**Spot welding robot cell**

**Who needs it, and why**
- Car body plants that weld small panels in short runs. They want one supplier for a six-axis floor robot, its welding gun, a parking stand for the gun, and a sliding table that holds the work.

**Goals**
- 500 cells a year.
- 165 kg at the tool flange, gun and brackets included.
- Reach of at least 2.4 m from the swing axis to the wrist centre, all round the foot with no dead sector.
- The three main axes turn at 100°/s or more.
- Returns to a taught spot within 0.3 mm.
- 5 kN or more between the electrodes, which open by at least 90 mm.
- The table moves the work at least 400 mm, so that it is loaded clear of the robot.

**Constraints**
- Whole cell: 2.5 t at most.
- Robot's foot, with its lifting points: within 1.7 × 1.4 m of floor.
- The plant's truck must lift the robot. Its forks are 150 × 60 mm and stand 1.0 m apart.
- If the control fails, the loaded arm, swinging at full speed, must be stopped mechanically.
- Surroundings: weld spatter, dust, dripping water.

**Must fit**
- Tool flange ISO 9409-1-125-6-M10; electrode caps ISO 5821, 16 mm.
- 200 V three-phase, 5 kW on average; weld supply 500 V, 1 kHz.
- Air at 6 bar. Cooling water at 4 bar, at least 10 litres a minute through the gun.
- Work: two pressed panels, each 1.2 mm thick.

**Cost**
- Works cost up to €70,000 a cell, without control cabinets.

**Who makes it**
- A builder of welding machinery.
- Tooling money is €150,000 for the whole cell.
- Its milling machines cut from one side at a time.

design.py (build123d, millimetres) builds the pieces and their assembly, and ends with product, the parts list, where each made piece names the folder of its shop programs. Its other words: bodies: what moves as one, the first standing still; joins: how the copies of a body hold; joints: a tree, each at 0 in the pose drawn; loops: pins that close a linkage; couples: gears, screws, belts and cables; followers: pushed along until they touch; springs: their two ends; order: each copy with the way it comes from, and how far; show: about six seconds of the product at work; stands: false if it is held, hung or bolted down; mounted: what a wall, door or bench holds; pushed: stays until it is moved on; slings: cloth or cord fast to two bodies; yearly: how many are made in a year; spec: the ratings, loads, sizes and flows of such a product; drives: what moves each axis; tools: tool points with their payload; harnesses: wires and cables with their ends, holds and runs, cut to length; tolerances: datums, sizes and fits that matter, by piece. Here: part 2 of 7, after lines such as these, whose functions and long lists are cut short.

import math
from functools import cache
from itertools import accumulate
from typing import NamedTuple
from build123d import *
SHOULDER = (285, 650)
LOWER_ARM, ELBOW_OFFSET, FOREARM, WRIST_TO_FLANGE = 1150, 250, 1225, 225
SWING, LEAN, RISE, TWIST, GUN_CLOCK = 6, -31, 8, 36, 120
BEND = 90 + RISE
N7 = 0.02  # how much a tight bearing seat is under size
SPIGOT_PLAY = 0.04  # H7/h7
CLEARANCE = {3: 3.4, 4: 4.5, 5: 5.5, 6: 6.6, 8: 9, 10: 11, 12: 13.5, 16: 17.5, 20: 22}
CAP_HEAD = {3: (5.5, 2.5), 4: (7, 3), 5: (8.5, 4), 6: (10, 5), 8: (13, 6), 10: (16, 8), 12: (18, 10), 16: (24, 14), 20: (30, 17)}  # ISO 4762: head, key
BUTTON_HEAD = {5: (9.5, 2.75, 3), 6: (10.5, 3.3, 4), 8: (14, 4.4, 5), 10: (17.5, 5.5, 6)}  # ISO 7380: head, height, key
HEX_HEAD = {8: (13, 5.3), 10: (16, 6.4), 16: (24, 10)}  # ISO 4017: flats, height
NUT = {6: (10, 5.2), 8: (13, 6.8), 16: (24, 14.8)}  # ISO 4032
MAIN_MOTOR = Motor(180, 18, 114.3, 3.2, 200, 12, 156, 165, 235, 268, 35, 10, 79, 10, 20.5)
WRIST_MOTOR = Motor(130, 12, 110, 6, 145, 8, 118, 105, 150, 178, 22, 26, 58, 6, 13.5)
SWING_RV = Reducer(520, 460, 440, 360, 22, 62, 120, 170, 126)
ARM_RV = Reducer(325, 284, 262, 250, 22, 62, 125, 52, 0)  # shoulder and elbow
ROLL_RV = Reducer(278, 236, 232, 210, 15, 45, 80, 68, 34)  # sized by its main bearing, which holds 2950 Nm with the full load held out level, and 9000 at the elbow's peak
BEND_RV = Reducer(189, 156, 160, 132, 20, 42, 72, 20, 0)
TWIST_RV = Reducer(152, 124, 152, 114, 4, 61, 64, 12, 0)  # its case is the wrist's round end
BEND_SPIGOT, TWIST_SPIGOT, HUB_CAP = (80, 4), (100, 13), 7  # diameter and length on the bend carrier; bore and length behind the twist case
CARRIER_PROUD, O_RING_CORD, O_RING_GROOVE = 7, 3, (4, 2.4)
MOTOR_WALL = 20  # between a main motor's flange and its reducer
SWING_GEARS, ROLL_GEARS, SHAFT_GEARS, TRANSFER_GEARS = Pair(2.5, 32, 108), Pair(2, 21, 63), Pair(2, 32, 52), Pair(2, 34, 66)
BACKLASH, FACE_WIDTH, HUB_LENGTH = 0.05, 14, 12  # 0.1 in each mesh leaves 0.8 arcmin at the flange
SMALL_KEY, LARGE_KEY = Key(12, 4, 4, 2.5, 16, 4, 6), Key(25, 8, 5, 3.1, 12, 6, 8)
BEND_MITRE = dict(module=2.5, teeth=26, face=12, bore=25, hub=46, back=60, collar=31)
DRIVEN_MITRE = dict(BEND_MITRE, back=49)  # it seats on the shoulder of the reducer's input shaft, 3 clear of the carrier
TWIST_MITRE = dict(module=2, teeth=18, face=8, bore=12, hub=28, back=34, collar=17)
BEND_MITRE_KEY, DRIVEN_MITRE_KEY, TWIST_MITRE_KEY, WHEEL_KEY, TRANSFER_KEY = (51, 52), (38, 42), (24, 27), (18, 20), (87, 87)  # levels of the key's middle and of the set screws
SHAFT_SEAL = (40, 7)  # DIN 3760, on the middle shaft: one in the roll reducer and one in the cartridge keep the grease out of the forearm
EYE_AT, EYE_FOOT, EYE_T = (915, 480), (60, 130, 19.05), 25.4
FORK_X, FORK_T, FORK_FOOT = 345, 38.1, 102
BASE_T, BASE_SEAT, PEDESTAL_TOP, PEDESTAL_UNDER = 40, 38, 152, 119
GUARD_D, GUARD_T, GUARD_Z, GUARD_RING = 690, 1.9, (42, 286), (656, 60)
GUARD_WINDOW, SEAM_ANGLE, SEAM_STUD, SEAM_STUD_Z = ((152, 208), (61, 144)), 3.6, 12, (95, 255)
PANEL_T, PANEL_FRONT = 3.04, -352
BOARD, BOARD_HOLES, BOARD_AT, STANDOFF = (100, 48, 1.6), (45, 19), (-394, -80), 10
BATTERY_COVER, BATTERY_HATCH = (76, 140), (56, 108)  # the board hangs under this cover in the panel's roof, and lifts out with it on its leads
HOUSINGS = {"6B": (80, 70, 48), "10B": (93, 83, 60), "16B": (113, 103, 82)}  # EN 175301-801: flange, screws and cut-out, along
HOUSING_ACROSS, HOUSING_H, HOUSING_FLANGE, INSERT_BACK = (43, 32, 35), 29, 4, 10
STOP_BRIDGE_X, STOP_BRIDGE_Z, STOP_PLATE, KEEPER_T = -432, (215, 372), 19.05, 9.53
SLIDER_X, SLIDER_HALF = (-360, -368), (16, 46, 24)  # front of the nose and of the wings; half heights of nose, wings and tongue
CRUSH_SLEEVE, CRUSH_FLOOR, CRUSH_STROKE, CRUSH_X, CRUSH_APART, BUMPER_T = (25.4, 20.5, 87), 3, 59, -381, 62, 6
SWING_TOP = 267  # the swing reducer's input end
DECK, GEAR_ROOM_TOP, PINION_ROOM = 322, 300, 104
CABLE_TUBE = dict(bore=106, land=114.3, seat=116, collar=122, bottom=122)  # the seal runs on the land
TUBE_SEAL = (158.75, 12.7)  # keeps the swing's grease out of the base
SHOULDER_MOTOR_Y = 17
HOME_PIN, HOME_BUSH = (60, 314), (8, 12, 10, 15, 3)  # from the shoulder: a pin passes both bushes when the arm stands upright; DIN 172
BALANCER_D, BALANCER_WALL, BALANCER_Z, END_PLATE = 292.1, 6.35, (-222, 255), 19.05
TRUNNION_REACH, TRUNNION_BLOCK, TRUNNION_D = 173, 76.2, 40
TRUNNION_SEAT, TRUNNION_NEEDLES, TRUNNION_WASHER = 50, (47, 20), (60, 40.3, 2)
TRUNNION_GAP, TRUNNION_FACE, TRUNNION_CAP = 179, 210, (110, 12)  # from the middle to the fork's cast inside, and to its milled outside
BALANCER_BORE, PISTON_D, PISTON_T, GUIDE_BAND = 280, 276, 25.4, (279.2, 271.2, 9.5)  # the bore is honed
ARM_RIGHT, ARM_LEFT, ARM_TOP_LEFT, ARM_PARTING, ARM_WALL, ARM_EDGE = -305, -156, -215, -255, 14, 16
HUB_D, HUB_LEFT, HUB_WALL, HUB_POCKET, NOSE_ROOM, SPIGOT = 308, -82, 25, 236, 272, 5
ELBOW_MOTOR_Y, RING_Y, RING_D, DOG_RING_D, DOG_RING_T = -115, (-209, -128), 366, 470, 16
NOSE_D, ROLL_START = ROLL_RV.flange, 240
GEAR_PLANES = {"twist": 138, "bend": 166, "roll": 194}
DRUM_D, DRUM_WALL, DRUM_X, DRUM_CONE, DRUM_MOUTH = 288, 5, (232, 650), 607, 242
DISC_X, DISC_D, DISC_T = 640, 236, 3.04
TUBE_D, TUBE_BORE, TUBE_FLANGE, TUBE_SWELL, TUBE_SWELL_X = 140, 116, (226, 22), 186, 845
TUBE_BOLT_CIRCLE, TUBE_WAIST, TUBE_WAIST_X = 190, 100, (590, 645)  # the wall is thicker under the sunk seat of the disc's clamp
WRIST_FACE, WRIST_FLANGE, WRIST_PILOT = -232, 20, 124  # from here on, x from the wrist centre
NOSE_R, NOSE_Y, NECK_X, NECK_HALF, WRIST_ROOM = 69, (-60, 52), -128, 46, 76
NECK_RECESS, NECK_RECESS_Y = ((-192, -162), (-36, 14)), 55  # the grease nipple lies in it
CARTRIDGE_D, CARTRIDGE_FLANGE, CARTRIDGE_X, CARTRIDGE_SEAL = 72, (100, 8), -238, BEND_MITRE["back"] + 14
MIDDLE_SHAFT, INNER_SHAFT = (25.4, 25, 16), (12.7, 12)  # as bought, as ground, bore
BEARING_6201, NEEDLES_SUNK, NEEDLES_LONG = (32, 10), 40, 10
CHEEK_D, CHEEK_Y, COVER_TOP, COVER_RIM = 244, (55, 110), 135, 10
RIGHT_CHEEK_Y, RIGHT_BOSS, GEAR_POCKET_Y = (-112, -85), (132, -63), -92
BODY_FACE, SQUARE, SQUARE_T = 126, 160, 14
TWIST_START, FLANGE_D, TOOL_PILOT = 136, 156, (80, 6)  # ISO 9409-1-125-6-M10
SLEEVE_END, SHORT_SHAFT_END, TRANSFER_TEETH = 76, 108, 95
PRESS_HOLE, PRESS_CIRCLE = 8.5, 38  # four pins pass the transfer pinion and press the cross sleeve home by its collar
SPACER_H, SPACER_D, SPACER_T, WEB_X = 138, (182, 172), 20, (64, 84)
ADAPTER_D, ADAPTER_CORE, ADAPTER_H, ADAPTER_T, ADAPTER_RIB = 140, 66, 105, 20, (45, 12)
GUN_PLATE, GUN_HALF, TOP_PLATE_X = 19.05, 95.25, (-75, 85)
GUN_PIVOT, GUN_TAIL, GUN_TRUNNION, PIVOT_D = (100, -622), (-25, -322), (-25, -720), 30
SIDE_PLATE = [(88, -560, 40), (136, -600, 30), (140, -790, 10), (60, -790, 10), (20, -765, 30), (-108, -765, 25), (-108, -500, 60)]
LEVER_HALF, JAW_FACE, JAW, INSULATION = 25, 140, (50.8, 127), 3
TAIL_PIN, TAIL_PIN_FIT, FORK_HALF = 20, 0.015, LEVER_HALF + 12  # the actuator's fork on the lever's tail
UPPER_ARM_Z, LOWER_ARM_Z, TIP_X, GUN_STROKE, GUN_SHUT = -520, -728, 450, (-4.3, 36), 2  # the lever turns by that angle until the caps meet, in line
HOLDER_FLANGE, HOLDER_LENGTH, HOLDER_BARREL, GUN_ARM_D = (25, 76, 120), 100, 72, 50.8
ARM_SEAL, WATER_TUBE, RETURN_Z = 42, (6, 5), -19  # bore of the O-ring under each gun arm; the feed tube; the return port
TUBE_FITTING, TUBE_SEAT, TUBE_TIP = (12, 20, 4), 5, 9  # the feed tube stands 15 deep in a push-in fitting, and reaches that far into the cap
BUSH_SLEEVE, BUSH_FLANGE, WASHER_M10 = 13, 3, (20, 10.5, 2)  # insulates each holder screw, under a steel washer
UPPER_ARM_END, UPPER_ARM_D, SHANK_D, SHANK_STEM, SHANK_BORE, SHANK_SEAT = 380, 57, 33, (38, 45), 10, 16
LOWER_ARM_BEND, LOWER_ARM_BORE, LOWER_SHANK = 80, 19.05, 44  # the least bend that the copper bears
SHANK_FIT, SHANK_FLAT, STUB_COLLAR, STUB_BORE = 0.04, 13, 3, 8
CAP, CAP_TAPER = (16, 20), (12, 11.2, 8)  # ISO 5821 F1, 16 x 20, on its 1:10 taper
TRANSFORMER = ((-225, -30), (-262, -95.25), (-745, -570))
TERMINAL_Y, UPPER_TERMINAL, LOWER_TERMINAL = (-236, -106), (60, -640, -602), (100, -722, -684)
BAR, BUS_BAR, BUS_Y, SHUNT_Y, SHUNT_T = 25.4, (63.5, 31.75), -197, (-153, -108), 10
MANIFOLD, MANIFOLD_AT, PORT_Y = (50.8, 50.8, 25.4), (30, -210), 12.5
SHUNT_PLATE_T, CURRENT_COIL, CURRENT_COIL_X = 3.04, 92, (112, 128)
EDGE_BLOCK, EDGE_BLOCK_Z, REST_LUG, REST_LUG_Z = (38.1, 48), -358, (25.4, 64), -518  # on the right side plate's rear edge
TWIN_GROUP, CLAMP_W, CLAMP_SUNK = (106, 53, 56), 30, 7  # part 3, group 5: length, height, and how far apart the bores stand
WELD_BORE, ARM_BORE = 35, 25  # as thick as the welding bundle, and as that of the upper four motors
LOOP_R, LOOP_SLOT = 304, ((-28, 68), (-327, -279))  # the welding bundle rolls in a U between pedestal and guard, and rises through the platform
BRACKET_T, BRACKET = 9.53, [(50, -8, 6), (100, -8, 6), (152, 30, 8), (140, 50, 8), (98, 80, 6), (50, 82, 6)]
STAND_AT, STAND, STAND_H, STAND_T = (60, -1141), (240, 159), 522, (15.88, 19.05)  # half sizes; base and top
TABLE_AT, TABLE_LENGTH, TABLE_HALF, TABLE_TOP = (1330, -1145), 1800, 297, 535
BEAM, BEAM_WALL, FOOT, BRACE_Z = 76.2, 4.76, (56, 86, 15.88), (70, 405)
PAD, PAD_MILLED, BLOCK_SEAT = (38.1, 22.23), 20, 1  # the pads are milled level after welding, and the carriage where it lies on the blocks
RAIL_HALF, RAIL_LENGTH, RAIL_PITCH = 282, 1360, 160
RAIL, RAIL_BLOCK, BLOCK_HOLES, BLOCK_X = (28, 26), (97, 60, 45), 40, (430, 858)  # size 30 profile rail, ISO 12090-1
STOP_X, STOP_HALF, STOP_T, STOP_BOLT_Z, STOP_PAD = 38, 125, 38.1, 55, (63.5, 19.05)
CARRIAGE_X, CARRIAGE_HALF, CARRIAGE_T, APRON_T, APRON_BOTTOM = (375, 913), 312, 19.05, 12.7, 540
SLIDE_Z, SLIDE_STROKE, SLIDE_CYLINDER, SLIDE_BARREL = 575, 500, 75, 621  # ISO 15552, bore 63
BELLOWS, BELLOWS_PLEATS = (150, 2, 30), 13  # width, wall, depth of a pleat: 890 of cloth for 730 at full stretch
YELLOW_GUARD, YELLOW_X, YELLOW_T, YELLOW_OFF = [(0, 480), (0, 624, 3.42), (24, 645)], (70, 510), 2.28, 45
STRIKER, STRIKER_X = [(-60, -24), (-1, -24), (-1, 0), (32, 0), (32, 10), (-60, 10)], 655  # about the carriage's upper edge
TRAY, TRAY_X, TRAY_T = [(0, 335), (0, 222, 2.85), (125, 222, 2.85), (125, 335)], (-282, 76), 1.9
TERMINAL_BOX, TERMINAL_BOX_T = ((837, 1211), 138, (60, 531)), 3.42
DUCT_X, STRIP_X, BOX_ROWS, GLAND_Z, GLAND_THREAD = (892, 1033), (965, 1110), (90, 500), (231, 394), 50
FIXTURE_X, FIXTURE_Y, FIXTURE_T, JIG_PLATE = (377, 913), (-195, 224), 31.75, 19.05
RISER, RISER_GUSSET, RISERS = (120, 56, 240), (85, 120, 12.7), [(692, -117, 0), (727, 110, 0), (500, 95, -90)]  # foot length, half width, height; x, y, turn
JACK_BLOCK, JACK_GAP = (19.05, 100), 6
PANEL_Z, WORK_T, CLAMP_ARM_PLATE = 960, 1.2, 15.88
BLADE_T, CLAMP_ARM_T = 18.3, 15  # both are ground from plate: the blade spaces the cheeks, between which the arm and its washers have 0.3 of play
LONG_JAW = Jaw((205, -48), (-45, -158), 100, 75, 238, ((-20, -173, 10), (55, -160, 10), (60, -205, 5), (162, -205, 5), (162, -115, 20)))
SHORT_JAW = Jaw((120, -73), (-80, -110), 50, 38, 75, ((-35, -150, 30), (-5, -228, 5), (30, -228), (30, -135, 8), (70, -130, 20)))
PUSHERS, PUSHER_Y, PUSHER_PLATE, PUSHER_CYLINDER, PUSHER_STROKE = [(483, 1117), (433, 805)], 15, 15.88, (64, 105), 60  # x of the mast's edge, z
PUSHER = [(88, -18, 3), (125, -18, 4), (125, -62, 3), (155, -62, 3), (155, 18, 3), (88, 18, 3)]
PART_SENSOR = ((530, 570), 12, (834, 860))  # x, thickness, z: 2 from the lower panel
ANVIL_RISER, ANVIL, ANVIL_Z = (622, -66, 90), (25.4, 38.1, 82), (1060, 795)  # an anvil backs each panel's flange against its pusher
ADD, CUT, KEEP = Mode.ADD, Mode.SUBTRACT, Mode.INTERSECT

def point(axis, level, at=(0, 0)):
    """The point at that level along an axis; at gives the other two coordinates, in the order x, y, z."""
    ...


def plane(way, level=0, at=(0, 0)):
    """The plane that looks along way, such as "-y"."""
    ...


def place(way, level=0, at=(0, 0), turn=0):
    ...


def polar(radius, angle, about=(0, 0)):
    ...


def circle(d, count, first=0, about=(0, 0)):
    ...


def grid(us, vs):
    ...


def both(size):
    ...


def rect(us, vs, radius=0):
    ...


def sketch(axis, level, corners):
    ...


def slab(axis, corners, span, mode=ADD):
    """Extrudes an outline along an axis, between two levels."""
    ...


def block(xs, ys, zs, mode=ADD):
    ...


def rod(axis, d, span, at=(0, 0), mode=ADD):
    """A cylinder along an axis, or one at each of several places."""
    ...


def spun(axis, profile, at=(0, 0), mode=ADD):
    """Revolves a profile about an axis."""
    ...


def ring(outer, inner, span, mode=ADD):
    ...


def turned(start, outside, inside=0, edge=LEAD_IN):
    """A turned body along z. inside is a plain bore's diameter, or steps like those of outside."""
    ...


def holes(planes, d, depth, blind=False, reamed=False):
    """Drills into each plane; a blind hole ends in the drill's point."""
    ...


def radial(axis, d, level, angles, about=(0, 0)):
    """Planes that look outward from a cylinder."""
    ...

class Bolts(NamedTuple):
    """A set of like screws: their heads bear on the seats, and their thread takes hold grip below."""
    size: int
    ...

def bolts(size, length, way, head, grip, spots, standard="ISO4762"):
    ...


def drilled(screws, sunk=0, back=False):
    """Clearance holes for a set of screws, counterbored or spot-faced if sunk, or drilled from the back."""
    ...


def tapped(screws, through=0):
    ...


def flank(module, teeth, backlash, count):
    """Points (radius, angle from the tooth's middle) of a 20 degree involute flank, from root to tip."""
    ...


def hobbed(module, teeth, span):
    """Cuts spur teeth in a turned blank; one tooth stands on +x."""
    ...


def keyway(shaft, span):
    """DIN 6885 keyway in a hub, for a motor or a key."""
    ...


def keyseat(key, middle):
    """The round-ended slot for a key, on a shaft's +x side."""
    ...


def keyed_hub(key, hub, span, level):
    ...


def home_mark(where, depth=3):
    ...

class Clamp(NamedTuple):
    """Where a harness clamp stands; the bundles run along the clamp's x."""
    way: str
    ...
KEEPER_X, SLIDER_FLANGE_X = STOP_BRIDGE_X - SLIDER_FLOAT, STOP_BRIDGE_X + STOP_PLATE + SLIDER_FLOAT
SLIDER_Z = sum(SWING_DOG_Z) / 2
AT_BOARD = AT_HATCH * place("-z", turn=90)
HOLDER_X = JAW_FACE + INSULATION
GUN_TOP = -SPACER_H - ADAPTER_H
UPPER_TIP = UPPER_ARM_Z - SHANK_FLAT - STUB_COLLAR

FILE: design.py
AT_LOWER_CAP = Pos(point("y", 0, GUN_PIVOT)) * Rot(0, GUN_SHUT, 0) * Pos(TIP_X - GUN_PIVOT[0], 0, UPPER_TIP - 2 * CAP[1] - GUN_PIVOT[1])
TOP_BAR_Z, CROSS_BAR_Z = UPPER_ARM_Z + HOLDER_FLANGE[2] / 2, LOWER_ARM_Z - HOLDER_FLANGE[2] / 2
INNER_SHAFT_SPAN = (GEAR_PLANES["bend"], FOREARM - TWIST_MITRE["back"])  # over its two ball bearings
MIDDLE_SHAFT_X = (INNER_SHAFT_SPAN[0] + BEARING_6201[1] + 0.5, INNER_SHAFT_SPAN[1] - BEARING_6201[1] - 0.5)
INNER_SHAFT_X = (GEAR_PLANES["twist"], FOREARM - 15)
AT_SHAFT_COLLAR = place("-x", CARTRIDGE_X - CARTRIDGE_FLANGE[1])

# ---- Harness clamps and grease nipples
BASE_CLAMPS = {"base": Clamp("+z", 58, (-292, 0), 180, (32,)), "loop foot": Clamp("+z", BASE_T + 3, polar(285, 145), 30)}
TURRET_CLAMPS = {"deck": Clamp("+z", 380, (0, -190), 90, (ARM_BORE,)), "motors": Clamp("+z", 380, (-200, 60), 0, (22,)), "platform": Clamp("+z", 318, (125, -283))}
LOOP_CLAMPS = {name: Clamp("-z", 287, polar(LOOP_R, angle), 90 - angle) for name, angle in (("loop head", 180), ("skirt", 235))}
ARM_CLAMPS = {name: Clamp("-y", ARM_RIGHT - 3, at, 90, (WELD_BORE, ARM_BORE)) for name, at in (("arm low", (10, 340)), ("arm high", (30, 700)))}
ELBOW_CLAMPS = {"shelf": Clamp("+x", 338, (50, 50)), "gearbox": Clamp("-y", -168, (165, 253), 0, (ARM_BORE,))}
FORE_CLAMPS = {"forearm": Clamp("-y", -TUBE_SWELL / 2 - 3, (900, 0)),
               "disc": Clamp("-y", -63, (DISC_X - 21, 0))}  # winds the bundle in the drum, and holds it in the middle of the disc's notch
BRACKET_Y = RIGHT_CHEEK_Y[0] - PANEL_T - BRACKET_T
HAND_CLAMPS = {"wrist": Clamp("-y", BRACKET_Y, (85, 35))}
GUN_CLAMPS = {"spacer": Clamp("+z", -96, (0, -135), 90)}
TURRET_NIPPLES = [(plane("+z", DECK, (-128, 46)), 25), (plane("+y", SHOULDER_MOTOR_Y, polar(125, 90, SHOULDER)), 22)]
ELBOW_NIPPLES = [(plane("+y", ELBOW_MOTOR_Y, (-120, 0)), 22), (plane("+y", 123, (170, 300)), 32)]
TURRET_OUTLETS = [(plane("+z", DECK, (-165, 110)), 25), (plane("+y", SHOULDER_MOTOR_Y, polar(125, 180, SHOULDER)), 22)]
TRUNNION_NIPPLE = plane("-x", -TRUNNION_BLOCK / 2, (TRUNNION_REACH - TRUNNION_NEEDLES[1], 0))
ELBOW_OUTLETS = [(plane("+y", ELBOW_MOTOR_Y, (0, -120)), 22), (plane("+y", 123, (170, 190)), 32)]
WRIST_NIPPLES, WRIST_OUTLETS = [(plane("+y", NECK_RECESS_Y, (-177, 0)), 18)], [(plane("+x", NOSE_R - 4, (-5, 0)), 29)]  # the grease passes the mitres on its way to the nose
# In the bending body, each of three rooms has its own pair: the bend reducer's, the transfer gears', and that of the last mitres and the twist reducer.
HAND_NIPPLES = [(plane("-z", -120, (0, 97)), 24), (plane("-z", -86, (10, -101)), 18), (plane("-z", -74, (112, -10)), 53)]
HAND_OUTLETS = [(plane("-x", -130, (92, 0)), 34), (plane("+z", 63, (100, -101)), 26), (plane("+z", 74, (112, -10)), 53)]
COVER_PLUG = plane("+z", COVER_TOP, polar(72, 30))  # lets the air out from under the wrist cover

# ---- Screws of the robot
ANCHOR_BOLTS = bolts(20, 65, "+z", BASE_SEAT, BASE_SEAT, grid((-275, -215, 215, 275), both(345)))
FORK_BOLTS = bolts(20, 100, "+z", FORK_FOOT, FORK_FOOT - BASE_SEAT, grid([0], (250, 292)))
EYE_BOLTS = bolts(12, 40, "+z", EYE_FOOT[2], EYE_FOOT[2], grid(both(16), [52]))
GUARD_SCREWS = Bolts(6, 12, GUARD_T, radial("z", GUARD_D + 2 * GUARD_T, 51, (30, 85, 130, 230, 275, 330)), "ISO7380")
SEAM_SEATS = [seat for z in SEAM_STUD_Z for seat in radial("z", GUARD_D + 2 * GUARD_T, z, both(SEAM_ANGLE / 2))]  # flush-head studs leave the inside smooth for the harness
POST_BOLTS = bolts(12, 90, "+z", PEDESTAL_TOP + 65, 65, grid((-453, -413), [0]))  # they hold the connector panel too
SOCKET_SCREWS = {size: bolts(4, 8, "+z", HOUSING_FLANGE, HOUSING_FLANGE, grid(both(HOUSING_ACROSS[1] / 2), both(apart / 2))) for size, (_, apart, _) in HOUSINGS.items()}
KEEPER_SCREWS = bolts(10, 35, "-x", KEEPER_X - KEEPER_T, KEEPER_T, [(0, SLIDER_Z + z) for z in both(SLIDER_HALF[2] / 2)])
CRUSH_SCREW = bolts(6, 16, "+z", CRUSH_FLOOR, CRUSH_FLOOR, [(0, 0)], "ISO7380")
BOARD_SCREWS = bolts(3, 6, "+z", STANDOFF + BOARD[2], BOARD[2], grid(both(BOARD_HOLES[0]), both(BOARD_HOLES[1]))).at(AT_BOARD)
HATCH_SCREWS = bolts(4, 8, "+z", PANEL_T, PANEL_T, grid(*(both(side / 2 - 8) for side in BATTERY_COVER)))
STANDOFF_SEATS = [mouth.offset(-STANDOFF) for mouth in BOARD_SCREWS.mouths]
MAIN_MOTOR_BOLTS = bolts(12, 35, "-z", -MAIN_MOTOR.flange, MAIN_MOTOR.flange, circle(MAIN_MOTOR.circle, 4, 45))
WRIST_MOTOR_BOLTS = bolts(8, 25, "-z", -WRIST_MOTOR.flange, WRIST_MOTOR.flange, circle(WRIST_MOTOR.circle, 4, 45))
CASE_BOLTS = {
    SWING_RV: bolts(12, 60, "+z", SWING_RV.back, SWING_RV.back - SWING_RV.seat, circle(490, 18)),
    ARM_RV: bolts(12, 60, "+z", ARM_RV.back, ARM_RV.back - ARM_RV.seat, circle(305, 16)),
    ROLL_RV: bolts(10, 50, "+z", ROLL_RV.back, ROLL_RV.back - ROLL_RV.seat, circle(258, 16, 11.25)),
    BEND_RV: bolts(8, 35, "-z", BEND_RV.seat, BEND_RV.back - BEND_RV.seat, circle(176, 12)),
    TWIST_RV: bolts(6, 20, "-z", TWIST_RV.seat - 7, 7, circle(140, 16, 11.25))}
CARRIER_BOLTS = {  # by friction alone, the bend carrier holds 4000 Nm, the tool flange and the twist case 2150
    SWING_RV: bolts(16, 50, "+z", SWING_TOP - PEDESTAL_UNDER, SWING_TOP - SWING_RV.height - PEDESTAL_UNDER, circle(300, 12, 15)),
    ARM_RV: bolts(16, 50, "+z", ARM_RV.height + HUB_WALL, HUB_WALL, circle(184, 12, 15)),
    ROLL_RV: bolts(10, 40, "+z", ROLL_RV.height + TUBE_FLANGE[1], TUBE_FLANGE[1], circle(TUBE_BOLT_CIRCLE, 12, 15)),
    BEND_RV: bolts(12, 70, "-z", 19, BEND_RV.height - 19, [spot for angle in (38, 60, 82) for spot in circle(108, 3, angle)]),
    TWIST_RV: bolts(8, 25, "+z", TWIST_RV.height + 10, 10, circle(100, 12, 15))}
WASHER_T = 4
SWING_PINION_Z, SHAFT_PINION_Z, ROLL_PINION_Z = (MAIN_MOTOR.shoulder, 145), (WRIST_MOTOR.shoulder, 68), (WRIST_MOTOR.shoulder, 96)  # from the motor's flange
SWING_WASHER_Z = 131
SWING_END_SCREW = bolts(8, 70, "+z", SWING_WASHER_Z + WASHER_T, WASHER_T, [(0, 0)])
ARM_END_SCREW = bolts(8, 25, "+z", MAIN_MOTOR.reach + 8, 8, [(0, 0)])
SHAFT_END_SCREW = bolts(8, 30, "+z", SHAFT_PINION_Z[1] + WASHER_T, WASHER_T, [(0, 0)])
ROLL_END_SCREW = bolts(8, 60, "+z", ROLL_PINION_Z[1] + WASHER_T, WASHER_T, [(0, 0)])
WHEEL_BOLTS = {SWING_RV: bolts(8, 25, "-z", -16, 12, circle(148, 6)), ROLL_RV: bolts(6, 45, "-z", -39, 35, circle(54, 4))}
TRUNNION_SCREWS = bolts(8, 25, "+z", TRUNNION_CAP[1], TRUNNION_CAP[1], circle(88, 4, 45))
CRANK_SCREWS = bolts(6, 16, "+z", 6, 6, circle(54, 2, 90))
BALANCER_SCREWS = Bolts(10, 25, (BALANCER_D - BALANCER_BORE) / 2 + 0.25, radial("z", BALANCER_D, BALANCER_Z[1] - END_PLATE / 2, [22.5 + 45 * k for k in range(8)]), "ISO7380")
GUIDE_RING_SCREWS = bolts(6, 16, "+z", BALANCER_Z[1] + 6, 6, circle(80, 4, 45))
DRUM_SCREWS = Bolts(6, 16, DRUM_WALL, radial("x", DRUM_D, DRUM_X[0] + 12, both(45)), "ISO7380")
DRUM_LUG_SCREW = bolts(6, 20, "+y", 10, 10, [(DRUM_X[1] - 16, DRUM_D / 2 - 1)])
DISC_SCREWS = bolts(6, 16, "+x", DISC_X + DISC_T, DISC_T, [polar(83, a) for a in both(60)])
WRIST_BOLTS = bolts(10, 40, "+x", WRIST_FACE + WRIST_FLANGE, WRIST_FLANGE, circle(164, 16, 11.25))
CARTRIDGE_SCREWS = bolts(6, 20, "+z", CARTRIDGE_FLANGE[1] - CARTRIDGE_X, CARTRIDGE_FLANGE[1], circle(87, 4, 45))
JOURNAL_SCREWS = bolts(6, 25, "+z", SLEEVE_END, SLEEVE_END + NOSE_Y[0], circle(56, 4, 45))
COVER_SCREWS = bolts(6, 16, "+z", CHEEK_Y[1] + 4, 4, circle(226, 8, 10))
GEAR_COVER_SCREWS = bolts(5, 12, "-y", RIGHT_CHEEK_Y[0] - PANEL_T, PANEL_T, [(-80, 0), *grid([-25], both(77)), (60, -72), (138, -36)])
BRACKET_SCREWS = bolts(5, 20, "-y", BRACKET_Y, PANEL_T + BRACKET_T, [(60, 72), (138, 36)])
HOUSING_BOLTS = bolts(12, 30, "+x", BODY_FACE + SQUARE_T, SQUARE_T, grid(both(68), both(58)))
TOOL_BOLTS = bolts(10, 35, "-z", -SPACER_T + 1, SPACER_T - 1, circle(125, 6, 30))
TOOL_DOWEL = polar(125 / 2, -GUN_CLOCK)
COLLAR_SCREWS = Bolts(6, 8, 0, radial("z", MIDDLE_SHAFT[1] + 2 * 8, 9, (0, 90)), "ISO4026")

# ---- Screws of the gun
ADAPTER_TOP_BOLTS = bolts(10, 35, "-z", -SPACER_H - ADAPTER_T, ADAPTER_T, circle(112, 6), "ISO4017")

ADAPTER_FOOT_BOLTS = bolts(10, 35, "+z", GUN_TOP + ADAPTER_T - 2, ADAPTER_T - 2, circle(112, 6), "ISO4017")
ADAPTER_DOWEL_SEATS = [plane(way, z, polar(42, 30)) for way, z in (("+z", -SPACER_H), ("-z", GUN_TOP))]  # they clock the gun to the flange
BLANKING_SCREWS = bolts(8, 16, "-y", -GUN_PLATE / 2, 0, [(-58, -295), (65, -295), (-70, -477)], "ISO7380")  # in the threads for the user's fittings
UPPER_SHANK_SCREW = Bolts(6, 12, 0, radial("z", SHANK_STEM[0] + SHANK_FIT + 2 * 12, UPPER_ARM_END - 15, [180]))  # their tips lock the shanks
LOWER_SHANK_SCREWS = Bolts(5, 16, 0, radial("z", 19.56 + 2 * 16, -LOWER_SHANK - 6, (0, 270))).at(AT_LOWER_CAP)
TOP_PLATE_SCREWS = bolts(8, 35, "+z", GUN_TOP, GUN_PLATE, grid((-42, 4, 50), [0]))
AT_SIDES = [Pos(0, y, 0) for y in both(GUN_HALF - GUN_PLATE / 2)]
JAW_SPOTS, JAW_DOWELS = [grid([JAW_FACE - JAW[0] / 2], (LOWER_ARM_Z - apart, LOWER_ARM_Z + apart)) for apart in (18, 45)]  # the dowels carry the electrode force, 12 kN each
JAW_BOLTS = [bolts(10, 40, way, y, GUN_PLATE, JAW_SPOTS) for way, y in (("-y", -GUN_HALF), ("+y", GUN_HALF))]
JAW_DOWEL_SEATS = [plane(way, y, spot) for way, y in zip(("-y", "+y"), both(GUN_HALF - GUN_PLATE)) for spot in JAW_DOWELS]
TRANSFORMER_BOLTS = bolts(10, 35, "+y", GUN_PLATE - GUN_HALF, GUN_PLATE, grid((-90, -55), (-660, -595)))
PIVOT_SCREW = bolts(8, 25, "+y", GUN_HALF + WASHER_T, WASHER_T + 0.5, [GUN_PIVOT])
TAIL_SCREW = bolts(8, 20, "+y", FORK_HALF + WASHER_T, WASHER_T, [GUN_TAIL])
HOLDER_STACK = HOLDER_FLANGE[0] + BUSH_FLANGE + WASHER_M10[2]
HOLDER_BOLTS = bolts(10, 55, "+x", HOLDER_STACK, HOLDER_STACK + INSULATION, grid(both(26), both(48)))  # tightened to 40 Nm: 20 kN, 110 MPa on the bush
BUSH_SEATS = [seat.offset(HOLDER_FLANGE[0] - HOLDER_STACK) for seat in HOLDER_BOLTS.seats]
HOLDER_CLAMP_SCREWS = bolts(8, 25, "-y", -12, 13, grid((62, 86), [36]))
BAR_SCREWS = bolts(8, 40, "+z", HOLDER_FLANGE[2] / 2 + BAR, BAR, grid([BAR / 2], both(9)))
BUS_SCREWS = bolts(8, 45, "+z", LOWER_TERMINAL[2] + BUS_BAR[1], BUS_BAR[1], grid((84, HOLDER_X + BAR / 2), (BUS_Y - 14, BUS_Y + 14)))
SHUNT_SPOTS = (SHUNT_Y[0] + 12, SHUNT_Y[1] - 12)
SHUNT_GRIP = SHUNT_T + SHUNT_PLATE_T
SHUNT_TOP_SCREWS = bolts(8, 30, "+x", HOLDER_X + BAR + SHUNT_GRIP, SHUNT_GRIP, grid(SHUNT_SPOTS, [TOP_BAR_Z + BAR / 2]))
SHUNT_FOOT_SCREWS = bolts(8, 30, "+z", UPPER_TERMINAL[2] + SHUNT_GRIP, SHUNT_GRIP, grid([42], SHUNT_SPOTS))
AT_SHUNT_PLATES = [Plane((one.origin + other.origin) / 2, (0, 1, 0), one.z_dir).offset(-SHUNT_PLATE_T).location for one, other in (SHUNT_TOP_SCREWS.seats, SHUNT_FOOT_SCREWS.seats)]
COIL_LEAD = plane("-y", BUS_Y - CURRENT_COIL / 2 - 6, (sum(CURRENT_COIL_X) / 2, LOWER_TERMINAL[2] + BUS_BAR[1] / 2))
REAR_EDGE = Vector(SIDE_PLATE[-1][0] - TOP_PLATE_X[0], 0, SIDE_PLATE[-1][1] - GUN_TOP + GUN_PLATE)  # the side plate's slanted edge, from its top
AT_EDGE_BLOCK = Plane(point("y", 0, SIDE_PLATE[-1][:2]) + REAR_EDGE * (EDGE_BLOCK_Z - SIDE_PLATE[-1][1]) / REAR_EDGE.Z, REAR_EDGE, Vector(0, 1, 0).cross(REAR_EDGE)).location
AT_REST_LUG = place("-x", SIDE_PLATE[-1][0], (0, REST_LUG_Z))
EDGE_BLOCK_SCREWS = bolts(6, 45, "+z", EDGE_BLOCK[0] - 4, EDGE_BLOCK[0] - 4, grid(both(15), [0]))
REST_LUG_SCREW = bolts(8, 70, "+z", REST_LUG[1] - 9, REST_LUG[1] - 9, [(0, 0)])
MANIFOLD_SCREWS = bolts(6, 35, "+z", MANIFOLD[2], MANIFOLD[2], grid([-17], both(PORT_Y)))
MANIFOLD_PORTS = [plane("+z", MANIFOLD[2], (2, y)) for y in both(PORT_Y)] + [plane("+x", MANIFOLD[0] / 2, (y, 11)) for y in both(PORT_Y)]
HOLDER_PORTS = [plane(way, y, (12, z)) for way, y in zip(("-y", "+y"), both(HOLDER_FLANGE[1] / 2 - 1)) for z in (0, RETURN_Z)]  # in and out on either side; the far pair is plugged
FEED_PORT = plane("+x", HOLDER_FLANGE[0] - O_RING_GROOVE[1])
TUBE_START = HOLDER_X + FEED_PORT.origin.X + TUBE_SEAT
TRANSFORMER_PORTS = [plane("-z", TRANSFORMER[2][0], (x, -235)) for x in (-95, -55)]

# ---- Places and screws of the stand, the slide table and the fixture
GUN_STAND, TABLE = Pos(*STAND_AT), Pos(*TABLE_AT)
LEG_X, TABLE_SIDE = (BEAM / 2, TABLE_LENGTH / 2, TABLE_LENGTH - BEAM / 2), -TABLE_HALF - BEAM / 2
RAIL_Z = TABLE_TOP + PAD_MILLED
CARRIAGE_Z = (RAIL_Z + RAIL_BLOCK[2] - BLOCK_SEAT, RAIL_Z + RAIL_BLOCK[2] - BLOCK_SEAT + CARRIAGE_T)
BELLOWS_X, BELLOWS_TOP = (CARRIAGE_X[1] + APRON_T, RAIL_LENGTH), CARRIAGE_Z[1] + 5
FIXTURE_TOP = CARRIAGE_Z[1] + FIXTURE_T
LONG_RUN, END_RUN = LEG_X[1] - LEG_X[0] - BEAM, 2 * TABLE_HALF - BEAM
AT_RAILS = [Pos(0, y, RAIL_Z) for y in both(RAIL_HALF)]
AT_BLOCKS = [rail * Pos(x, 0, 0) for rail in AT_RAILS for x in BLOCK_X]
AT_STOPS = [Pos(STOP_X, y, TABLE_TOP + STOP_PAD[1]) for y in both(STOP_HALF)]
BELLOWS_Y = (-RAIL_HALF, 0, RAIL_HALF)
AT_FRONT_STRIPS, AT_REAR_STRIPS = [[Pos(x + side, y, BELLOWS_TOP + BELLOWS[1]) for y in BELLOWS_Y] for x, side in zip(BELLOWS_X, both(APRON_T / 2))]
RAIL_COVER_TOP = CARRIAGE_Z[1] - RAIL_Z
AT_RAIL_COVER_STRIPS = [Pos(x, 0, RAIL_COVER_TOP + BELLOWS[1]) for x in (-APRON_T / 2, CARRIAGE_X[0] + APRON_T / 2)]  # from the front end of a rail
AT_STRIKER = Pos(STRIKER_X, -CARRIAGE_HALF, CARRIAGE_Z[1])
AT_RISERS = [Pos(x, y, FIXTURE_TOP) * Rot(0, 0, turn) for x, y, turn in RISERS]
AT_JACKS = [riser * where for riser, side in zip(AT_RISERS, (1, -1)) for where in (Pos(RISER[0], 0), Pos(RISER[0] / 2, side * RISER[1]) * Rot(0, 0, side * 90))]
AT_JAWS = {LONG_JAW: Pos(RISERS[0][0] + JIG_PLATE + BLADE_T / 2, RISERS[0][1] - 111, PANEL_Z - LONG_JAW.tip[1]) * Rot(0, 0, 90),
           SHORT_JAW: Pos(RISERS[1][0] + 2 * JIG_PLATE + 30, RISERS[1][1], PANEL_Z - SHORT_JAW.tip[1]) * Rot(0, 0, 180)}
AT_PUSHERS = [Pos(x - PUSHER_PLATE, PUSHER_Y, z) for x, z in PUSHERS]
AT_ANVIL_RISER = Pos(*ANVIL_RISER[:2], FIXTURE_TOP) * Rot(0, 0, ANVIL_RISER[2])
AT_RISER_FEET = [*AT_RISERS, AT_ANVIL_RISER]
FLANGE_X = [x - PUSHER_PLATE + PUSHER[3][0] for x, _ in PUSHERS]  # where the pushers meet the panels
AT_ANVILS = [Pos(x + WORK_T + ANVIL[0] / 2, ANVIL_RISER[1] + JIG_PLATE, z) for x, z in zip(FLANGE_X, ANVIL_Z)]
AT_LOCATING_PINS = [where * jaw.pin_seat.location for jaw, where in AT_JAWS.items()]
CARRIAGE_HOLES, DATUM_HOLES = grid((520, 770), both(270)), grid((410, 885), (-100, 130))
FIXTURE_CLAMPS = {"fixture": Clamp("+z", FIXTURE_TOP, (600, 200), 90, (25,))}
TABLE_CLAMPS = {"leg": Clamp("+y", APRON_T - TABLE_SIDE, (LEG_X[1], 220), 90, (28,))}
MAST_Y = RISERS[2][1] - 2 * JIG_PLATE
BOX_BACK = TABLE_SIDE - TERMINAL_BOX_T
AT_GLANDS = [place("+x", TERMINAL_BOX[0][1], (TABLE_SIDE - 55, z)) for z in GLAND_Z]
RAIL_SCREWS = bolts(8, 25, "+z", 14, 14, grid(range(40, RAIL_LENGTH, RAIL_PITCH), [0]))
BLOCK_SCREWS = bolts(8, 20, "+z", RAIL_BLOCK[2] + 9.5, 9.5, grid(both(BLOCK_HOLES / 2), both(BLOCK_HOLES / 2)))
STOP_SCREWS = bolts(12, 50, "+z", 36, 36, grid([0], both(45)))
STOP_BOLT = bolts(16, 50, "+x", STOP_T / 2 + NUT[16][1] + 1, NUT[16][1] + 1, [(0, STOP_BOLT_Z)], "ISO4017")
STRIP_SCREWS = bolts(5, 12, "+z", PANEL_T, PANEL_T + BELLOWS[1], grid([0], both(45)))
RAIL_COVER_SCREWS = bolts(5, 12, "+z", PANEL_T, PANEL_T + BELLOWS[1], grid([0], both(20)))
RAIL_COVER_PLATE_SCREWS = bolts(6, 25, "-x", -APRON_T, APRON_T, grid(both(11), [-PAD_MILLED / 2]))  # into the end of the rail's pad
STRIKER_SCREWS = bolts(6, 20, "+z", 10, 10, grid([0], (9, 23)))
STRIKER_BOLT = bolts(8, 50, "-z", -54, 30, [(0, -48)], "ISO4017")
JACK_BLOCK_SCREWS = bolts(8, 30, "+z", JACK_BLOCK[0], JACK_BLOCK[0], grid([JACK_GAP + JACK_BLOCK[0] / 2], both(16)))
JACK_SCREWS = bolts(8, 35, "+x", 35, 35 - JACK_GAP - JACK_BLOCK[0], grid(both(38), [JACK_BLOCK[0] / 2]), "ISO4017")  # they set the two clamp risers before their screws are tightened
PART_SENSOR_SCREWS = bolts(3, 20, "-y", MAST_Y - PART_SENSOR[1], PART_SENSOR[1], grid([PART_SENSOR[0][0] + 10], (PART_SENSOR[2][0] + 5, PART_SENSOR[2][1] - 5)))
APRON_SCREWS = bolts(8, 25, "+x", CARRIAGE_X[1] + APRON_T, APRON_T, grid((-200, -90, 90, 200), [sum(CARRIAGE_Z) / 2]))
SLIDE_SCREWS = bolts(8, 35, "-x", RAIL_LENGTH, JIG_PLATE, grid(both(28.25), (SLIDE_Z - 28.25, SLIDE_Z + 28.25)))
FIXTURE_SCREWS = bolts(8, 35, "+z", FIXTURE_TOP - 10, FIXTURE_T - 10, grid((405, 645, 885), (-170, 199)))
RISER_SCREWS = bolts(12, 40, "+z", JIG_PLATE, JIG_PLATE, grid((62, 100), both(34)))
BLADE_SCREWS, LONG_BLADE_SCREWS = [bolts(10, 35, "+x", JIG_PLATE + grip, grip, grid(both(32), (175, 220))) for grip in (JIG_PLATE, BLADE_T)]
ANVIL_SCREWS = bolts(8, 35, "-y", -JIG_PLATE, JIG_PLATE, grid([0], both(10)))
PUSHER_SCREWS = bolts(8, 30, "+x", PUSHER_PLATE, PUSHER_PLATE, grid(both(23.25), both(23.25)))  # ISO 21287, bore 50
YELLOW_SCREWS = bolts(6, 12, "-y", TABLE_SIDE - YELLOW_OFF - YELLOW_T, YELLOW_T, grid((95, 480), [515]))
TRAY_SCREWS = bolts(6, 12, "+y", TABLE_SIDE + BEAM + TRAY_T, TRAY_T, grid(LEG_X[:1], (255, 315)), "ISO7380")
TERMINAL_BOX_SCREWS = bolts(6, 12, "-y", BOX_BACK, TERMINAL_BOX_T, grid((855, 1180), [497]), "ISO7380")
ROW_SCREWS = bolts(3, 8, "-y", -4.9, 4.9, grid([0], (110, 420)))
AT_DUCTS, AT_STRIPS = [[Pos(x, BOX_BACK, 0) for x in xs] for xs in (DUCT_X, STRIP_X)]
SLIDE_FORWARD = CARRIAGE_X[0] - STOP_X - STOP_BOLT.seats[0].origin.X - HEX_HEAD[STOP_BOLT.size][1]
SLIDE_BACK = SLIDE_STROKE - SLIDE_FORWARD - 2


# ---- Standard parts
@cache
def make_screw(standard, size, length):
    with BuildPart() as screw:
        shank = [(0, -length), (size - 1.2, -length), (size, 0.6 - length), (size, 0)]
        if standard == "ISO4017":
            (flats, top), key = HEX_HEAD[size], 0
            spun("z", shank + [(0, 0)])
            slab("z", circle(flats / math.cos(math.pi / 6), 6), (0, top))
        elif standard == "ISO4762":
            (head, key), top = CAP_HEAD[size], size
            spun("z", shank + [(head, 0), (head, 0.9 * top), (head - 0.2 * top, top), (0, top)])
        elif standard == "ISO7380":
            head, top, key = BUTTON_HEAD[size]
            spun("z", shank + [(head, 0), (head, 0.2 * top), (0.85 * head, 0.55 * top), (1.25 * key, top), (0, top)])
        else:
            top, key = 0, size / 2
            spun("z", shank + [(0, 0)])
        if key:
            slab("z", circle(key / math.cos(math.pi / 6), 6), (top - 0.6 * key, top), CUT)
    return screw.part


@cache
def make_nut(size, flats, height):
    with BuildPart() as nut:
        slab("z", circle(flats / math.cos(math.pi / 6), 6), (0, height))
        rod("z", size, (0, height), mode=CUT)
    return nut.part


@cache
def make_clinch_stud():
    """Its head is drawn as it stands before the press sinks it flush"""
    with BuildPart() as stud:
        turned(-GUARD_T - 0.8, [(8.2, -GUARD_T - 0.1), (6.05, 0), (6, SEAM_STUD - GUARD_T)], edge=0.2)
    return stud.part


@cache
def make_ring(outer, inner, width):
    """A bearing's ring, a bush, a washer or a spring pin."""
    with BuildPart() as part:
        ring(outer, inner, (0, width))
    return part.part


@cache
def make_key(key):
    with BuildPart() as part:
        block((key.key_top - key.height, key.key_top), both(key.key / 2), both(key.length / 2))
    return part.part


@cache
def make_hub_cap():
    d = ARM_RV.shaft + 0.4
    with BuildPart() as cap:
        spun("z", [(0, 0), (d, 0), (d, 1 - HUB_CAP), (d - 1, -HUB_CAP), (d - 4, -HUB_CAP), (d - 4, -2), (0, -2)])
    return cap.part


@cache
def make_buffer(d, height):
    with BuildPart() as buffer:
        spun("z", [(0, -14), (8, -14), (8, 0), (d, 0), (d, height, 4), (0, height)])
    return buffer.part


@cache
def make_home_bush():
    bore, d, length, head, height = HOME_BUSH
    with BuildPart() as bush:
        turned(height - length, [(d + 0.02, 0), (head, height)], bore)
    return bush.part


@cache
def make_edge_guard():
    """A round bead over a mouth of the cable tube."""
    bore = CABLE_TUBE["bore"]
    with BuildPart() as guard:
        spun("z", [(bore + 0.2, -10), (bore + 0.2, 0), (bore + 7, 0), (bore + 7, 7, 2), (bore - 4, 7, 3.5), (bore - 4, -6, 4), (bore - 1, -10)])
    return guard.part


@cache
def make_o_ring(bore):
    with BuildPart() as seal:
        Torus((bore + O_RING_CORD) / 2, O_RING_CORD / 2)
    return seal.part


@cache
def make_tube_seal():
    (outer, width), lip = TUBE_SEAL, CABLE_TUBE["land"] - 0.6
    with BuildPart() as seal:
        spun("z", [(outer + 0.3, 0), (outer + 0.3, width), (lip + 6, width), (lip, 4), (lip, 2), (lip + 10, 2), (lip + 12, width - 3), (outer - 6, width - 3), (outer - 6, 0)])
    return seal.part


@cache
def make_shaft_seal():
    """Its open side, at z = 0, looks toward the grease."""
    (outer, width), lip = SHAFT_SEAL, MIDDLE_SHAFT[1] - 0.6
    with BuildPart() as seal:
        spun("z", [(outer + 0.3, 0), (outer + 0.3, width), (lip + 3, width), (lip, 3), (lip, 1.5), (lip + 5, 1.5), (lip + 6, width - 2), (outer - 4, width - 2), (outer - 4, 0)])
    return seal.part


@cache
def make_screw_plug(d, length):
    with BuildPart() as plug:
        spun("z", [(0, -length), (d, -length), (d, 0), (d + 4, 0), (d + 4, 3), (0, 3)])
        slab("z", circle(0.58 * d, 6), (-1, 3), CUT)
    return plug.part


@cache
def make_grease_nipple():
    """DIN 71412 A, M6."""
    with BuildPart() as nipple:
        spun("z", [(0, -5.5), (6, -5.5), (6, 3), (4.5, 5), (6.5, 8), (4, 10.5), (0, 10.5)])
        slab("z", circle(8, 6), (0, 3))
    return nipple.part


@cache
def make_hose_fitting(hose):
    """Straight push-in fitting, M10 x 1, with its release collar. The hose's end in its socket is drawn as part of it"""
    with BuildPart() as fitting:
        spun("z", [(6, -7), (10, -7), (10, 0), (hose + 5, 0), (hose + 5, 21), (hose + 2, 21), (hose + 2, 22), (hose + 5, 22), (hose + 5, 24), (hose, 24), (hose, 22.5), (6, 22.5)])
        slab("z", circle(18, 6), (0, 8))
        rod("z", 6, (0, 8), mode=CUT)
    return fitting.part


@cache
def make_tube_fitting():
    """Round push-in fitting, M8 x 1; the key goes into its bore."""
    (d, length, bore), tube = TUBE_FITTING, WATER_TUBE[0]
    with BuildPart() as fitting:
        turned(-6, [(8, 0), (d, length)], [(bore - 0.1, TUBE_SEAT), (tube, length)], edge=0.3)
        slab("z", circle(bore / math.cos(math.pi / 6), 6), (-6, TUBE_SEAT), CUT)
    return fitting.part


@cache
def make_harness_clamp(bores):
    clamp = Clamp("+z", 0, (0, 0), 0, bores)
    with BuildPart() as part:
        slab("x", rect(clamp.spans(0)[1], (0, clamp.group[1]), 3), both(CLAMP_W / 2))
        for bore, centre in zip(bores, clamp.centres):
            rod("x", bore, both(CLAMP_W / 2), centre, CUT)
        drilled(clamp.bolts, sunk=CLAMP_SUNK)
    return part.part


@cache
def make_standoff(size, length):
    with BuildPart() as standoff:
        slab("z", circle(CAP_HEAD[size][0] / math.cos(math.pi / 6), 6), (0, length))
        rod("z", size, (-2 * size, 0))
        rod("z", size, (length - 2 * size - 1, length), mode=CUT)
    return standoff.part


# ---- Servo motors: stator, rotor, brake and encoder of one bought unit
def power_socket(motor):
    """The mouth of a motor's power socket: sideways on the main motors, backward on the wrist motors."""
    if motor is MAIN_MOTOR:
        return plane("-y", -44, (motor.body / 2 + 32, 5 - motor.stator))
    return plane("-z", -motor.stator - 20, (motor.body / 2 + 18, 0))


def encoder_socket(motor):
    if motor is MAIN_MOTOR:
        return plane("-y", -30, (60, 15 - motor.length))
    return plane("-z", -motor.length - 12, (18, 0))


def socket(mouth, d, length):
    add(Solid.make_cylinder(d / 2, length, mouth.offset(-length)))


@cache
def make_motor_stator(motor):
    half, flat = motor.body / 2, motor.body * 0.28
    with BuildPart() as stator:
        slab("z", rect(both(motor.square / 2), both(motor.square / 2), motor.screw), (-motor.flange, 0))
        slab("z", [(half, -flat), (half, flat), (flat, half), (-flat, half), (-half, flat), (-half, -flat), (-flat, -half), (flat, -half)], (-motor.stator, -motor.flange))
        rod("z", motor.pilot - SPIGOT_PLAY, (0, motor.spigot))
        with Locations((0, 0, -0.72 * motor.stator)), PolarLocations(half, 3, 90, 270), GridLocations(0, flat / 4, 1, 7):
            Box(4, flat / 8, 0.4 * motor.stator, mode=CUT)  # cooling ribs
        if motor is MAIN_MOTOR:
            slab("x", rect(both(36), (-motor.stator - 30, 42 - motor.stator), 8), (half - 1, half + 62))
            socket(power_socket(motor), 38, 12)
        else:
            slab("x", rect(both(18), (-motor.stator, 40 - motor.stator), 6), (half - 1, half + 34))
            socket(power_socket(motor), 26, 22)
        spun("z", [(0, 10), (motor.shaft + 0.1, 10), (motor.shaft + 0.1, -30), (half + 2, -30), (half + 2, 14 - motor.stator), (motor.shaft + 0.1, 14 - motor.stator), (motor.shaft + 0.1, -motor.stator), (0, -motor.stator)], mode=CUT)
        drilled(MAIN_MOTOR_BOLTS if motor is MAIN_MOTOR else WRIST_MOTOR_BOLTS)
    return stator.part


@cache
def make_motor_rotor(motor):
    with BuildPart() as rotor:
        rod("z", motor.shaft, (10 - motor.brake, motor.reach))
        rod("z", motor.shaft + 6, (motor.spigot + 1, motor.shoulder))
        rod("z", motor.body / 2, (14.1 - motor.stator, -30.1))  # magnets
        rod("z", motor.body * 0.7, (-motor.stator - 12, -motor.stator - 4))  # brake disc
        rod("z", 9, (14 - motor.length, 10 - motor.brake))
        rod("z", 44, (12 - motor.length, 14 - motor.length))  # code disc
        block((0, motor.key_top), both(motor.key / 2 - 0.01), (motor.shoulder + 3, motor.reach - 2))
        rod("z", 8, (motor.reach - 22, motor.reach), mode=CUT)
    return rotor.part


@cache
def make_motor_brake(motor):
    room = motor.body * 0.7 + 2
    with BuildPart() as brake:
        spun("z", [(room, -motor.stator), (motor.body - 6, -motor.stator), (motor.body - 6, -motor.brake, 8), (motor.shaft + 1, -motor.brake), (motor.shaft + 1, -motor.stator - 12.3), (room, -motor.stator - 12.3)])
    return brake.part


@cache
def make_motor_encoder(motor):
    with BuildPart() as encoder:
        spun("z", [(0, -motor.brake), (motor.body * 0.62, -motor.brake), (motor.body * 0.6, -motor.length, 6), (0, -motor.length)])
        if motor is MAIN_MOTOR:
            slab("z", rect((30, 74), both(18), 5), (2 - motor.length, -motor.brake))
        socket(encoder_socket(motor), 20, 14)
        rod("z", 50, (8 - motor.length, -motor.brake), mode=CUT)
    return encoder.part


# ---- Cycloidal reducers: case, carrier with its cranks, two discs and the input gear of one bought unit
def crank_circle(rv):
    return (rv.carrier + rv.shaft) / 2


def o_ring_seat(rv):
    """Diameter and level of the O-ring's groove, on the pilot that sits in the housing."""
    return (rv.nose, rv.back + 8) if rv is BEND_RV else (rv.pilot, rv.seat - 8)


def disc_levels(rv):
    return [rv.height * 0.34, rv.height * 0.47]


@cache
def make_reducer_case(rv):
    end, (seal_d, seal_z), (width, depth) = rv.height - CARRIER_PROUD, o_ring_seat(rv), O_RING_GROOVE
    with BuildPart() as case:
        if rv is TWIST_RV:
            turned(-TWIST_SPIGOT[1], [(rv.pilot - SPIGOT_PLAY, rv.seat), (rv.flange, rv.back)], [(TWIST_SPIGOT[0], 0), (rv.carrier + 0.1, rv.back)])
            tapped(CASE_BOLTS[rv])
            home_mark(*radial("z", rv.flange, rv.back - 4, [90]))
            holes(radial("z", rv.pilot, TRANSFER_GEARS.centres + TWIST_MITRE_KEY[1] - TWIST_START, [TWIST_INPUT_TURN, TWIST_INPUT_TURN + 90]), 4, 14)  # for the key of the mitre gear's set screws
        else:
            turned(0, [(rv.pilot - SPIGOT_PLAY, rv.seat), (rv.flange, rv.back), (rv.nose - SPIGOT_PLAY, end)], rv.carrier + 0.1)
            drilled(CASE_BOLTS[rv])
        ring(rv.carrier + 6.1, rv.carrier, (end - 14.1, end - 5.9), CUT)  # main bearing
        ring(seal_d + 1, seal_d - 2 * depth, (seal_z - width / 2, seal_z + width / 2), CUT)
        if rv is BEND_RV:
            ring(rv.pilot - SPIGOT_PLAY, rv.shaft + 0.1, (-3, 0))  # bridge for the input gear's outer bearing
            rod("z", 23, (-3, 0), [tuple(seat.origin)[:2] for seat in CARRIER_BOLTS[rv].at(Rot(0, 0, BEND)).seats], CUT)
    return case.part


@cache
def make_reducer_carrier(rv):
    wall, end = (rv.carrier - rv.shaft) / 2, rv.height - CARRIER_PROUD
    bore = [(rv.hollow, rv.height - SHAFT_SEAL[1]), (SHAFT_SEAL[0], rv.height)] if rv is ROLL_RV else rv.hollow or rv.shaft + 0.1
    with BuildPart() as carrier:
        ring(rv.carrier, rv.shaft + 0.1, (16, rv.height * 0.33))
        turned(rv.height * 0.6, [(rv.carrier - 0.04, end - 14), (rv.carrier + 6, end - 6), (rv.carrier - SPIGOT_PLAY, rv.height)], bore)
        rod("z", wall * 0.7, (16, rv.height * 0.6), circle(crank_circle(rv), 3, 60))  # posts
        rod("z", wall * 0.3, (14, rv.height * 0.6), circle(crank_circle(rv), 3))  # crankshafts
        rod("z", wall - 8.4, (2, 14), circle(crank_circle(rv), 3))  # their spur gears
        if rv is TWIST_RV:
            rod("z", rv.shaft + 2, (rv.height - 8, rv.height))  # its bore is blind
        if rv is BEND_RV:
            turned(rv.height - 1, [(BEND_SPIGOT[0] - SPIGOT_PLAY, rv.height + BEND_SPIGOT[1])], 60)
            drilled(CARRIER_BOLTS[rv], sunk=3)
        else:
            tapped(CARRIER_BOLTS[rv], through=CARRIER_BOLTS[rv].depth)
    return carrier.part


@cache
def make_reducer_disc(rv):
    wall, span = (rv.carrier - rv.shaft) / 2, (0, rv.height * 0.12)
    with BuildPart() as disc:
        ring(rv.carrier - 1, rv.shaft + 4, span)
        rod("z", wall * 0.7 + 3, span, circle(crank_circle(rv), 3, 60), CUT)
        rod("z", wall * 0.3, span, circle(crank_circle(rv), 3), CUT)
        if rv is BEND_RV:
            rod("z", 14, span, [(s.origin.X, s.origin.Y) for s in CARRIER_BOLTS[rv].seats], CUT)
    return disc.part

@cache
def make_reducer_input(rv):
    with BuildPart() as gear:
        if rv.hollow:
            turned(-4, [(rv.shaft, 2), (rv.shaft + 8, 15.9), (rv.shaft, rv.height * 0.33 + 0.1), (rv.shaft + 3.5, rv.height * 0.6 - 0.1)], rv.hollow)
            tapped(WHEEL_BOLTS[rv])
        elif rv is ARM_RV:
            end = MAIN_MOTOR.reach - MOTOR_WALL
            turned(-10, [(rv.shaft, 2), (rv.shaft + 8, 15), (rv.shaft, end + ARM_END_SCREW.grip)], [(MAIN_MOTOR.shaft, end), (CLEARANCE[8], end + ARM_END_SCREW.grip)])
            keyway(MAIN_MOTOR, (-10, end))
        elif rv is BEND_RV:
            centre = NOSE_Y[1] + rv.height
            turned(-3, [(rv.shaft, 2), (rv.shaft + 8, 15.9), (rv.shaft, rv.height + 1), (DRIVEN_MITRE["collar"] + 1, centre - DRIVEN_MITRE["back"]), (DRIVEN_MITRE["bore"], centre - 27)])
            keyseat(LARGE_KEY, centre - DRIVEN_MITRE_KEY[0])
        else:
            centre = TRANSFER_GEARS.centres - TWIST_START
            turned(centre + 15, [(rv.shaft, 2), (rv.shaft + 8, 15.9), (rv.shaft, rv.height - 10)])
            keyseat(SMALL_KEY, centre + TWIST_MITRE_KEY[0])
    return gear.part


# ---- Gears and shafts
def mitre(module, teeth, face, bore, hub, back, collar):
    """A straight mitre gear, with its apex at the origin and its back toward +z."""
    radius, root2, corners = module * teeth / 2, math.sqrt(2), []
    inner, side = 1 - face / (radius * root2), flank(module, teeth * root2, BACKLASH, 6)
    for k in range(teeth):
        for r, angle in [(r, -a) for r, a in side] + side[::-1]:
            corners.append(polar(radius * r / (2 * radius * root2 - r), 360 * k / teeth + angle * root2))
    loft([sketch("z", radius * s, [(u * s, v * s) for u, v in corners]) for s in (0.5, 1.2)], ruled=True)
    tip, root = module / root2, 1.25 * module / root2
    front = (radius + root) * inner + 0.5
    spun("z", [(0, front), (2 * (2 * radius * inner - front), front), (2 * (radius + 2 * tip) * inner, (radius - 2 * tip) * inner), (2 * (radius + 2 * tip), radius - 2 * tip), (2 * (radius - 2 * root), radius + 2 * root), (0, radius + 2 * root)], mode=KEEP)
    spun("z", [(0, radius), (hub, radius), (hub, back - 1), (collar, back - 1), (collar, back), (0, back)])
    rod("z", bore, (0, back), mode=CUT)


@cache
def make_bend_mitre():
    with BuildPart() as gear:
        mitre(**BEND_MITRE)
        rod("z", BEARING_6201[0] - N7, (0, TWIST_MITRE["back"] + BEARING_6201[1]), mode=CUT)
        keyed_hub(LARGE_KEY, BEND_MITRE["hub"], (0, BEND_MITRE["back"]), BEND_MITRE_KEY[1])
    return gear.part


@cache
def make_driven_bend_mitre():
    with BuildPart() as gear:
        mitre(**DRIVEN_MITRE)
        keyed_hub(LARGE_KEY, DRIVEN_MITRE["hub"], (0, DRIVEN_MITRE["back"]), DRIVEN_MITRE_KEY[1])
    return gear.part


@cache
def make_twist_mitre():
    with BuildPart() as gear:
        mitre(**TWIST_MITRE)
        keyed_hub(SMALL_KEY, TWIST_MITRE["hub"], (0, TWIST_MITRE["back"]), TWIST_MITRE_KEY[1])
    return gear.part


def tip_d(pair, teeth):
    return pair.module * (teeth + 2)


@cache
def make_swing_pinion():
    start, end = SWING_PINION_Z
    with BuildPart() as pinion:
        turned(start, [(56, end - 25), (tip_d(SWING_GEARS, SWING_GEARS.pinion), end)], [(MAIN_MOTOR.shaft, SWING_WASHER_Z), (46, end)])
        hobbed(SWING_GEARS.module, SWING_GEARS.pinion, (end - 25, end))
        keyway(MAIN_MOTOR, SWING_PINION_Z)
    return pinion.part


@cache
def make_swing_wheel():
    with BuildPart() as wheel:
        turned(-26, [(tip_d(SWING_GEARS, SWING_GEARS.wheel), -4), (SWING_RV.shaft + 14, -1)], [(SWING_RV.hollow, -4), (SWING_RV.shaft, -1)])
        hobbed(SWING_GEARS.module, SWING_GEARS.wheel, (-26, -4))
        drilled(WHEEL_BOLTS[SWING_RV], sunk=10)
    return wheel.part


@cache
def make_roll_pinion():
    start, end = ROLL_PINION_Z
    with BuildPart() as pinion:
        turned(start, [(35, end - FACE_WIDTH), (tip_d(ROLL_GEARS, ROLL_GEARS.pinion), end)], WRIST_MOTOR.shaft)
        hobbed(ROLL_GEARS.module, ROLL_GEARS.pinion, (end - FACE_WIDTH, end))
        keyway(WRIST_MOTOR, ROLL_PINION_Z)
    return pinion.part


@cache
def make_roll_shaft():
    """The short outer shaft with its wheel; it carries the middle shaft's rear bearing."""
    start = GEAR_PLANES["roll"] - ROLL_START
    with BuildPart() as shaft:
        turned(start, [(tip_d(ROLL_GEARS, ROLL_GEARS.wheel), start + FACE_WIDTH), (ROLL_RV.shaft + 8, -1)], [(37 - N7, start + 7), (34, -4), (ROLL_RV.shaft, -1)])
        hobbed(ROLL_GEARS.module, ROLL_GEARS.wheel, (start, start + FACE_WIDTH))
        drilled(WHEEL_BOLTS[ROLL_RV], sunk=7)
    return shaft.part


@cache
def make_shaft_pinion():
    """Teeth forward on the bend motor, teeth back on the twist motor."""
    length = SHAFT_PINION_Z[1] - SHAFT_PINION_Z[0]
    with BuildPart() as pinion:
        turned(0, [(35, length - FACE_WIDTH), (tip_d(SHAFT_GEARS, SHAFT_GEARS.pinion), length)], WRIST_MOTOR.shaft)
        hobbed(SHAFT_GEARS.module, SHAFT_GEARS.pinion, (length - FACE_WIDTH, length))
        keyway(WRIST_MOTOR, (0, length))
    return pinion.part


@cache
def make_bend_wheel():
    with BuildPart() as wheel:
        turned(0, [(tip_d(SHAFT_GEARS, SHAFT_GEARS.wheel), FACE_WIDTH), (BEND_MITRE["hub"], FACE_WIDTH + HUB_LENGTH)], [(BEARING_6201[0] - N7, BEARING_6201[1]), (MIDDLE_SHAFT[1], FACE_WIDTH + HUB_LENGTH)])
        hobbed(SHAFT_GEARS.module, SHAFT_GEARS.wheel, (0, FACE_WIDTH))
        keyed_hub(LARGE_KEY, BEND_MITRE["hub"], (0, FACE_WIDTH + HUB_LENGTH), WHEEL_KEY[1])
    return wheel.part


@cache
def make_twist_wheel():
    length = GEAR_PLANES["bend"] - GEAR_PLANES["twist"] - 0.1
    with BuildPart() as wheel:
        turned(0, [(tip_d(SHAFT_GEARS, SHAFT_GEARS.wheel), FACE_WIDTH), (TWIST_MITRE["hub"], length - 1.5), (TWIST_MITRE["collar"], length)], INNER_SHAFT[1])
        hobbed(SHAFT_GEARS.module, SHAFT_GEARS.wheel, (0, FACE_WIDTH))
        keyed_hub(SMALL_KEY, TWIST_MITRE["hub"], (0, length), WHEEL_KEY[1])
    return wheel.part


def transfer_gear(teeth):
    with BuildPart() as gear:
        turned(SLEEVE_END, [(TWIST_MITRE["collar"], SLEEVE_END + 1), (TWIST_MITRE["hub"], TRANSFER_TEETH), (tip_d(TRANSFER_GEARS, teeth), SHORT_SHAFT_END)], INNER_SHAFT[1])
        hobbed(TRANSFER_GEARS.module, teeth, (TRANSFER_TEETH, SHORT_SHAFT_END))
        keyed_hub(SMALL_KEY, TWIST_MITRE["hub"], (SLEEVE_END, SHORT_SHAFT_END), TRANSFER_KEY[1])
        if teeth == TRANSFER_GEARS.wheel:
            holes([seat.offset(SHORT_SHAFT_END - SLEEVE_END) for seat in JOURNAL_SCREWS.seats], 14, SHORT_SHAFT_END - TRANSFER_TEETH)  # for the journal's screws
        else:
            holes([plane("+z", SHORT_SHAFT_END, spot) for spot in circle(PRESS_CIRCLE, 4, 45)], PRESS_HOLE, SHORT_SHAFT_END - TRANSFER_TEETH)
    return gear.part
